We sell pulleys and sprockets to machine builders and repair shops, and they keep asking for a quick-detachable (QD) taper bushing to put our frame SD hubs on 35 mm keyed shafts. We'd sell about 5,000 a year, boxed with whatever is needed to fit them. It's a trade part that people compare on price, so it has to be cheap. Typical use is a belt or chain drive of up to 30 kW at 1,450 rpm, with starting peaks of one and a half times the running torque. The drives run indoors behind a guard, but boxes can sit in a storeroom for months and mustn't come out rusty.

The hubs exist already. Their bore is 55.25 mm at the mouth, narrows by 1 in 16 on the diameter and is 31.75 mm long, the full thickness of the hub. Most have three 1/4-20 UNC threads right through, equally spaced on a 68.3 mm circle. Some have clear holes there instead, for drives you can only reach from the hub's far side; those bring their own jacking screws. The shafts measure 34.99 to 35.00 mm and have a closed keyseat for a 10 x 8 DIN 6885 key, which stands 3 mm proud and is longer than the hub and bushing together.

A fitter should be able to slide it on by hand, tighten it with an ordinary spanner and get it off years later without a hammer or puller. The pulley has to sit with no play on the shaft. Guards leave room for 90 mm across and 60 mm along the shaft, screw heads included.

## Design

**What the joint has to do**

1. *Torque.* 30 kW at 1,450 rpm is 30,000 / 152 rad/s, or about 200 N m. Starting peaks make it 300 N m.

2. *Play.* I bore to H8, 35.000 to 35.039 mm. On the smallest shaft that leaves 0.049 mm, which the joint must take up. The hub's taper turns 16 mm of travel into 1 mm of diameter, so this needs 0.049 x 16 = 0.8 mm of draw before any grip.

3. *Release.* The taper's half angle is 1.8 degrees. At a friction of 0.12 the friction angle is about 7 degrees, so the cone locks itself and has to be pushed off.

**Closing an iron sleeve onto the shaft**

4. *A sleeve that closes, not a fixed one.* A plain sleeve with set screws would be simple, but it pushes the play to one side and leaves the hub off centre. A cone drawn into the hub centres and clamps together.

5. *One slit, through flange and barrel.* An unslit sleeve would have to shrink by 0.049 / 35 = 0.14%. With this wall that takes about 70 MPa on the outside, and the screws supply about 39 MPa (point 9). Slitting only the barrel would leave a closed ring in the flange. The slit is 2 mm wide, a stock saw width. Taking up the play closes it by π x 0.049 = 0.15 mm at the bore, so it stays open.

6. *Keyway opposite the slit.* The wall there is 6 to 7 mm along the barrel, against 9.3 to 10.3 mm elsewhere, so it acts as the hinge. A slit through the keyway would change the keyway's width as the sleeve closed.

7. *Ductile iron.* If all the bending fell within the 10 mm width of the keyway, the barrel's hinge would see about 200 MPa: 0.15 mm over a 41 mm lever, spread over 10 mm, times half the wall and 170 GPa. Grey iron can crack near that stress; ductile iron bends. Steel would also serve, but iron casts cheaply to this shape.

**Screws that clamp and then push**

8. *Tightening.* The hub fixes three 1/4-20 screws. At 12.2 N m each pulls 12.2 / (0.2 x 0.00635) = 9.6 kN. On 20.5 mm² that is 468 MPa, or 80% of the proof stress of grade 5 (586 MPa). Grade 2, at 379 MPa, would stretch. On a 150 mm spanner the torque takes 81 N by hand.

9. *Grip.* Three screws pull 28.8 kN. The cone presses with 28.8 / (0.12 + 0.031) = 190 kN, about 39 MPa over its area. Friction on the shaft then carries 0.12 x 190 kN x 17.5 mm = 400 N m.

10. *Six holes in the flange.* Three plain holes of 7.1 mm pass screws into threaded hubs. Three 1/4-20 tapped holes between them take the same screws for release, with their tips on solid hub. With plain holes alone there would be nothing to push with. The tapped holes also receive screws from the hub's far side. All six start 30 degrees from the keyway; turned by another 30 degrees, one would fall on the slit.

11. *Screw length, 1-7/8 in (47.6 mm).* From the far side the screw passes a 1.6 mm washer, 31.75 mm of hub and a gap of about 3.2 mm. That leaves 11 mm in the flange's thread. From the flange's side, washer, flange and gap take only 18.8 mm. The standard 19 mm of thread would start 28.6 mm from the head and never let the screw clamp a threaded hub, so the screws are threaded to the head. They then reach 28.8 mm into the hub.

**Keeping a gap under the flange**

12. *Cone 55.55 mm at its root.* If the cone measured 55.25 mm there, like the hub's mouth, the flange would meet the hub as the cone first touched, and nothing would clamp. At 55.55 mm the cone touches with (55.55 - 55.25) x 16 = 4.8 mm still open. I estimate 1.2 to 2 mm of draw in all, which ends near 3.2 mm. A tolerance of 0.05 mm on the cone moves the gap by 0.8 mm.

13. *Barrel 32.1 mm long, 53.5 mm at the nose.* At that gap the nose stops 2.9 mm inside the hub, and about 28.5 mm of cone bears. The 1 mm root fillet stays in the gap, clear of the hub's edge.

14. *Flange 81 mm across and 14 mm thick.* At 81 mm the bolt circle lies midway between cone and rim, with 2.8 mm from a plain hole to each of them. The thickness holds the 11 mm of thread with 3 mm to spare. The screw's lever to the cone's root is 6.4 mm. The slit begins 13 mm along the root from the nearest screw, so I count 26 mm of root per screw, and the bending stress is 9,600 x 6.4 / (26 x 14² / 6), about 70 MPa.

15. *Keyway 10 mm wide, 3.3 mm deep.* Its width is D10, 10.040 to 10.098 mm. At JS9 it could be 9.982 mm and bind on a key of up to 10.000 mm; D10 leaves at least 0.04 mm, enough for the coat too. The looser flanks allow up to 0.13 mm of play, but only if friction failed. The key has 0.3 mm of play under the roof and drives by its flanks. If friction failed, 300 N m would put 17 kN on 3 x 46 mm, about 124 MPa. Once clamped, the cone holds the bushing along the shaft, and the closed keyseat holds the key. Before that the set screw does.

16. *Set screw through the keyway's roof.* Without it the bushing would slide freely until clamped, and on an upright shaft it could drop with the pulley onto the fitter's hands. A 1/4-20 screw, 1/2 in long, runs in from the flange's rim and sits 7.3 mm below it. At 3 N m it presses on the key with 3 / (0.2 x 0.00635) = 2.36 kN. Friction there and on the shaft opposite holds 2 x 0.12 x 2.36 = 0.57 kN, the weight of 58 kg. Its hole lies at mid-thickness, where the cap screws bend the flange least.

**Making 5,000 a year**

- *Blank:* sand cast in pairs with a cored bore. An 81 mm steel bar would weigh 1.9 kg for a 0.69 kg part. Casting asks for 2 degrees of draft, 2 to 2.5 mm of stock on every face and a fillet under the flange.
- *Turning:* first the flange's face and rim, held on the barrel. Then cone, flange back and bore in one chucking, held on the rim, so that they run true to each other. Edges are broken by 0.4 mm.
- *Keyway:* broached to D10, so it is open at both ends and of standard width.
- *Holes:* drilled, countersunk and tapped in one set-up located by the keyway. All run through. The set screw's hole is then drilled and tapped from the rim, and its burr in the keyway scraped off.
- *Slit:* sawn last. Bore and cone are gauged first, because the ring springs once it is cut.
- *Finish:* tumbled, black phosphated and oiled. The coat is a few microns thick.
- *Bought and boxed:* three grade 5 hex cap screws threaded to the head, three 1/4 in split lock washers, and the set screw with its 1/8 in hex key.

**Fitting and removing**

1. Clean shaft, bore and cones, and leave them dry. Grease raises the wedge force and can burst the hub.
2. Lay the key in, then slide on the bushing and the hub: the hub first if it is threaded, the bushing first if the hub has clear holes. Tighten the set screw onto the key, to 3 N m, and do so before the hub goes on if the pulley will hide it. On an upright shaft, prop a pulley that hangs below the flange until its screws are in.
3. Fit screws and washers. Tighten in turn to half torque, then slacken the set screw so that the bore can close evenly. Go on to three quarters and full torque, and tighten the set screw again. If the pulley hides the set screw, leave it tight throughout.
4. Check that a gap remains under the flange and that the pulley runs true.
5. To remove from a threaded hub, prop the pulley if the shaft is upright, move the screws to the flange's tapped holes and turn them evenly. Slacken the set screw last, and slide the bushing off.

**Check against the brief**

- *Fits the hubs:* the cone does, at a 55.25 mm mouth, and so do the screws, being threaded to the head. A hub bored 55.55 mm at its mouth would close the gap and not grip.
- *Slides on by hand:* missed at the limits. The largest shaft in the smallest bore has no clearance, the coat turns that into a slight interference, and the spring of the slit ring also acts there. The keyway, at D10, clears the widest key by 0.04 mm. Before release the bore's lower limit must rise enough to clear the coat and the spring, which is to be measured on sawn samples. The model still lacks this higher limit.
- *No play:* to be tested. The draw is sufficient, but the flange is 19.7 mm thick behind the keyway and closes less readily than the barrel.
- *300 N m:* 400 N m by friction is an estimate, less whatever force closing the sleeve uses up; to be tested. The key is a second path from shaft to bushing only. From bushing to hub the cone's friction carries the torque, by the same estimate 0.12 x 190 kN x 27.2 mm = 620 N m.
- *Ordinary spanner:* the effort is met, 81 N at 150 mm. But about 100 N already reaches the screws' proof load, so whether fitters can judge the torque by feel is to be tested. The set screw takes the hex key in the box.
- *Release without hammer or puller:* pushing off takes about 190 x (0.12 - 0.031) = 17 kN, or 5.7 kN a screw, below the tightening pull. After years of rust, to be tested.
- *Access from the far side:* met for clamping. The set screw is then out of reach behind the pulley and stays tight, which can hold the flange up to 0.049 mm off the shaft beside the key. Whether the pulley still runs true is to be tested. Those hubs' jacking screws must land between the six holes and off the slit. Midway between the clear holes, they would enter the flange's plain holes and push on nothing. The brief doesn't say where they sit, so removal of these hubs stays open: I have to ask you, and the flange's hole pattern must change if they miss solid iron.
- *Room:* met. It is about 81 mm across, and at most 56 mm long with the screw heads, on either side.
- *Storage without rust:* phosphate and oil on the bushing; to be tested. The screws, washers and hex key have no finish specified yet. They need one before release, and the tightening torque must be matched to it.
- *Cheap:* not costed; the casting, machining and bought parts have to be priced at 5,000 a year before release.
- *Weak spot:* the set screw holds the bushing until the cone grips, but not the pulley. On an upright shaft a pulley below the flange must be propped until its screws are in, and again for removal, or it can drop onto the fitter's hands.

design.py (build123d, millimetres) builds the pieces and their assembly, and ends with product, the parts list, where each made piece names the folder of its shop programs. Its other words: bodies: what moves as one, the first standing still; order: each copy with the way it comes from, and how far; stands: false if it is held, hung or bolted down; mounted: what a wall, door or bench holds; part_of: the larger machine; yearly: how many are made in a year; spec: the ratings, loads, sizes and flows of such a product.

FILE: design.py
"""QD taper bushing, frame SD, for a 35 mm keyed shaft: one slit, flanged cone.

Three cap screws draw a hub onto the cone, which closes the bore on the shaft; moved to the other
holes, they push the hub free. Shaft, key and hub belong to the drive.
"""
from build123d import *


# Body: axis along z, flange face at z = 0, keyway toward +x, slit toward -x
LENGTH = 46.1  # QD frame SD: the cone is made for that hub's seat, 31.75 long
FLANGE_D = 81
FLANGE_T = 14
SLIT_W = 2
EDGE = 0.4  # break on the turned edges
ROOT_R = 1  # fillet between flange and cone

# Cone, into a QD hub SD; a gap of about 3.2 under the flange at full torque takes a hub mouth of 55.25
CONE_D = 55.55  # QD standard size under the flange
TAPER = 1 / 16  # on the diameter
NOSE_D = CONE_D - TAPER * (LENGTH - FLANGE_T)

# Bore H8 and DIN 6885 keyway, its width D10, onto a 35 mm shaft with a 10 x 8 key
# A set screw through the keyway's roof holds the bushing on the key until the cone grips
BORE_D = 35
BORE_TOLERANCE = 0.039  # H8, all plus, before slitting
KEYWAY_W = 10  # D10, 0.040 to 0.098 over: slides past the widest key
KEYWAY_DEPTH = 3.3
KEYWAY_R = 0.4
KEYWAY_ROOF = BORE_D / 2 + KEYWAY_DEPTH

# Bolt circle of QD frame SD, for 1/4-20 UNC cap screws: plain and tapped holes in turn
BOLT_CIRCLE = 68.3
SCREWS = 3
THREAD_D = 6.35
PITCH = 1.27
TAPPED_CSK = 6.6
PLAIN_D = 7.1  # normal clearance for 1/4 in: the holes shift as the slit closes
PLAIN_CSK = 7.8
CSK_ANGLE = 90
PLAIN_START = 30  # degrees from the keyway
TAPPED_START = PLAIN_START + 180 / SCREWS
SCREW_PULL = 9600  # N on each screw, tightened to 12.2 N m: 80% of the proof load of grade 5


def make_bushing():
    with BuildPart() as bushing:
        # Flange, cone and bore
        root = (CONE_D / 2, FLANGE_T)
        with BuildSketch(Plane.XZ) as section:
            Polygon((BORE_D / 2, 0), (FLANGE_D / 2, 0), (FLANGE_D / 2, FLANGE_T), root,
                    (NOSE_D / 2, LENGTH), (BORE_D / 2, LENGTH), align=None)
            chamfer(section.vertices().sort_by_distance(root)[1:], EDGE)
            fillet(section.vertices().sort_by_distance(root)[0], ROOT_R)
        revolve(axis=Axis.Z)

        # Plain and tapped holes
        flange_face = Rot(X=180)
        for start, d, mouth in ((PLAIN_START, PLAIN_D, PLAIN_CSK), (TAPPED_START, THREAD_D, TAPPED_CSK)):
            with PolarLocations(BOLT_CIRCLE / 2, SCREWS, start), Locations(flange_face):
                CounterSinkHole(d / 2, mouth / 2, FLANGE_T, CSK_ANGLE)

        # Keyway, and the slit opposite it
        with BuildSketch():
            RectangleRounded(KEYWAY_ROOF, KEYWAY_W, KEYWAY_R, align=(Align.MIN, Align.CENTER))
            Rectangle(FLANGE_D / 2, SLIT_W, align=(Align.MAX, Align.CENTER))
        extrude(amount=LENGTH, mode=Mode.SUBTRACT)

        # Tapped hole for the set screw, from the flange's rim into the keyway
        with BuildSketch(Plane.YZ), Locations((0, FLANGE_T / 2)):
            Circle(THREAD_D / 2)
        extrude(amount=FLANGE_D, mode=Mode.SUBTRACT)
    return bushing.part


POSE = Location((0, 0, FLANGE_D / 2), (90, 90, 0))

if __name__ == "__main__":
    assembly = Compound(children=[
        POSE * make_bushing(),  # Bushing-1
    ])

product = {
    "name": "QD taper bushing SD, 35 mm bore",
    "yearly": 5000,
    "part_of": "belt or chain drive",
    "stands": False,
    "mounted": ["Bushing-1"],  # on the drive's shaft
    # The finish is black phosphate and oil on iron
    "pieces": {"Bushing": {"folder": "bushing", "material": "ductile iron", "finish": "blackened steel"}},
    "bodies": {"bushing": ["Bushing-1"]},
    "order": [{"put": ["Bushing-1"]}],
    # Bought, and packed loose with the body until a hub is fitted
    "boxed_with": {"hex cap screw 1/4-20 UNC x 1-7/8 in, threaded to the head, SAE J429 grade 5, ASME B18.2.1": SCREWS,
                   "split lock washer 1/4 in, regular, ASME B18.21.1": SCREWS,
                   "socket set screw 1/4-20 UNC x 1/2 in, cup point, ASME B18.3": 1,
                   "hex key 1/8 in, ASME B18.3": 1},
    "spec": {
        "size": [LENGTH, FLANGE_D, FLANGE_D],
        "grams": 690,
        "mates": [["Bushing-1", "QD bush SD"], ["Bushing-1", f"keyed hub {BORE_D}"],
                  ["Bushing-1", "1/4-20"], ["Bushing-1", f"PCD {BOLT_CIRCLE}"]],
        # The screws' pull; the hub's squeeze on the cone and the shaft's torque act too
        "loads": [{"on": "Bushing-1", "newtons": SCREW_PULL, "way": [1, 0, 0], "at": list((POSE * hole).position)}
                  for hole in PolarLocations(BOLT_CIRCLE / 2, SCREWS, PLAIN_START)],
    },
}
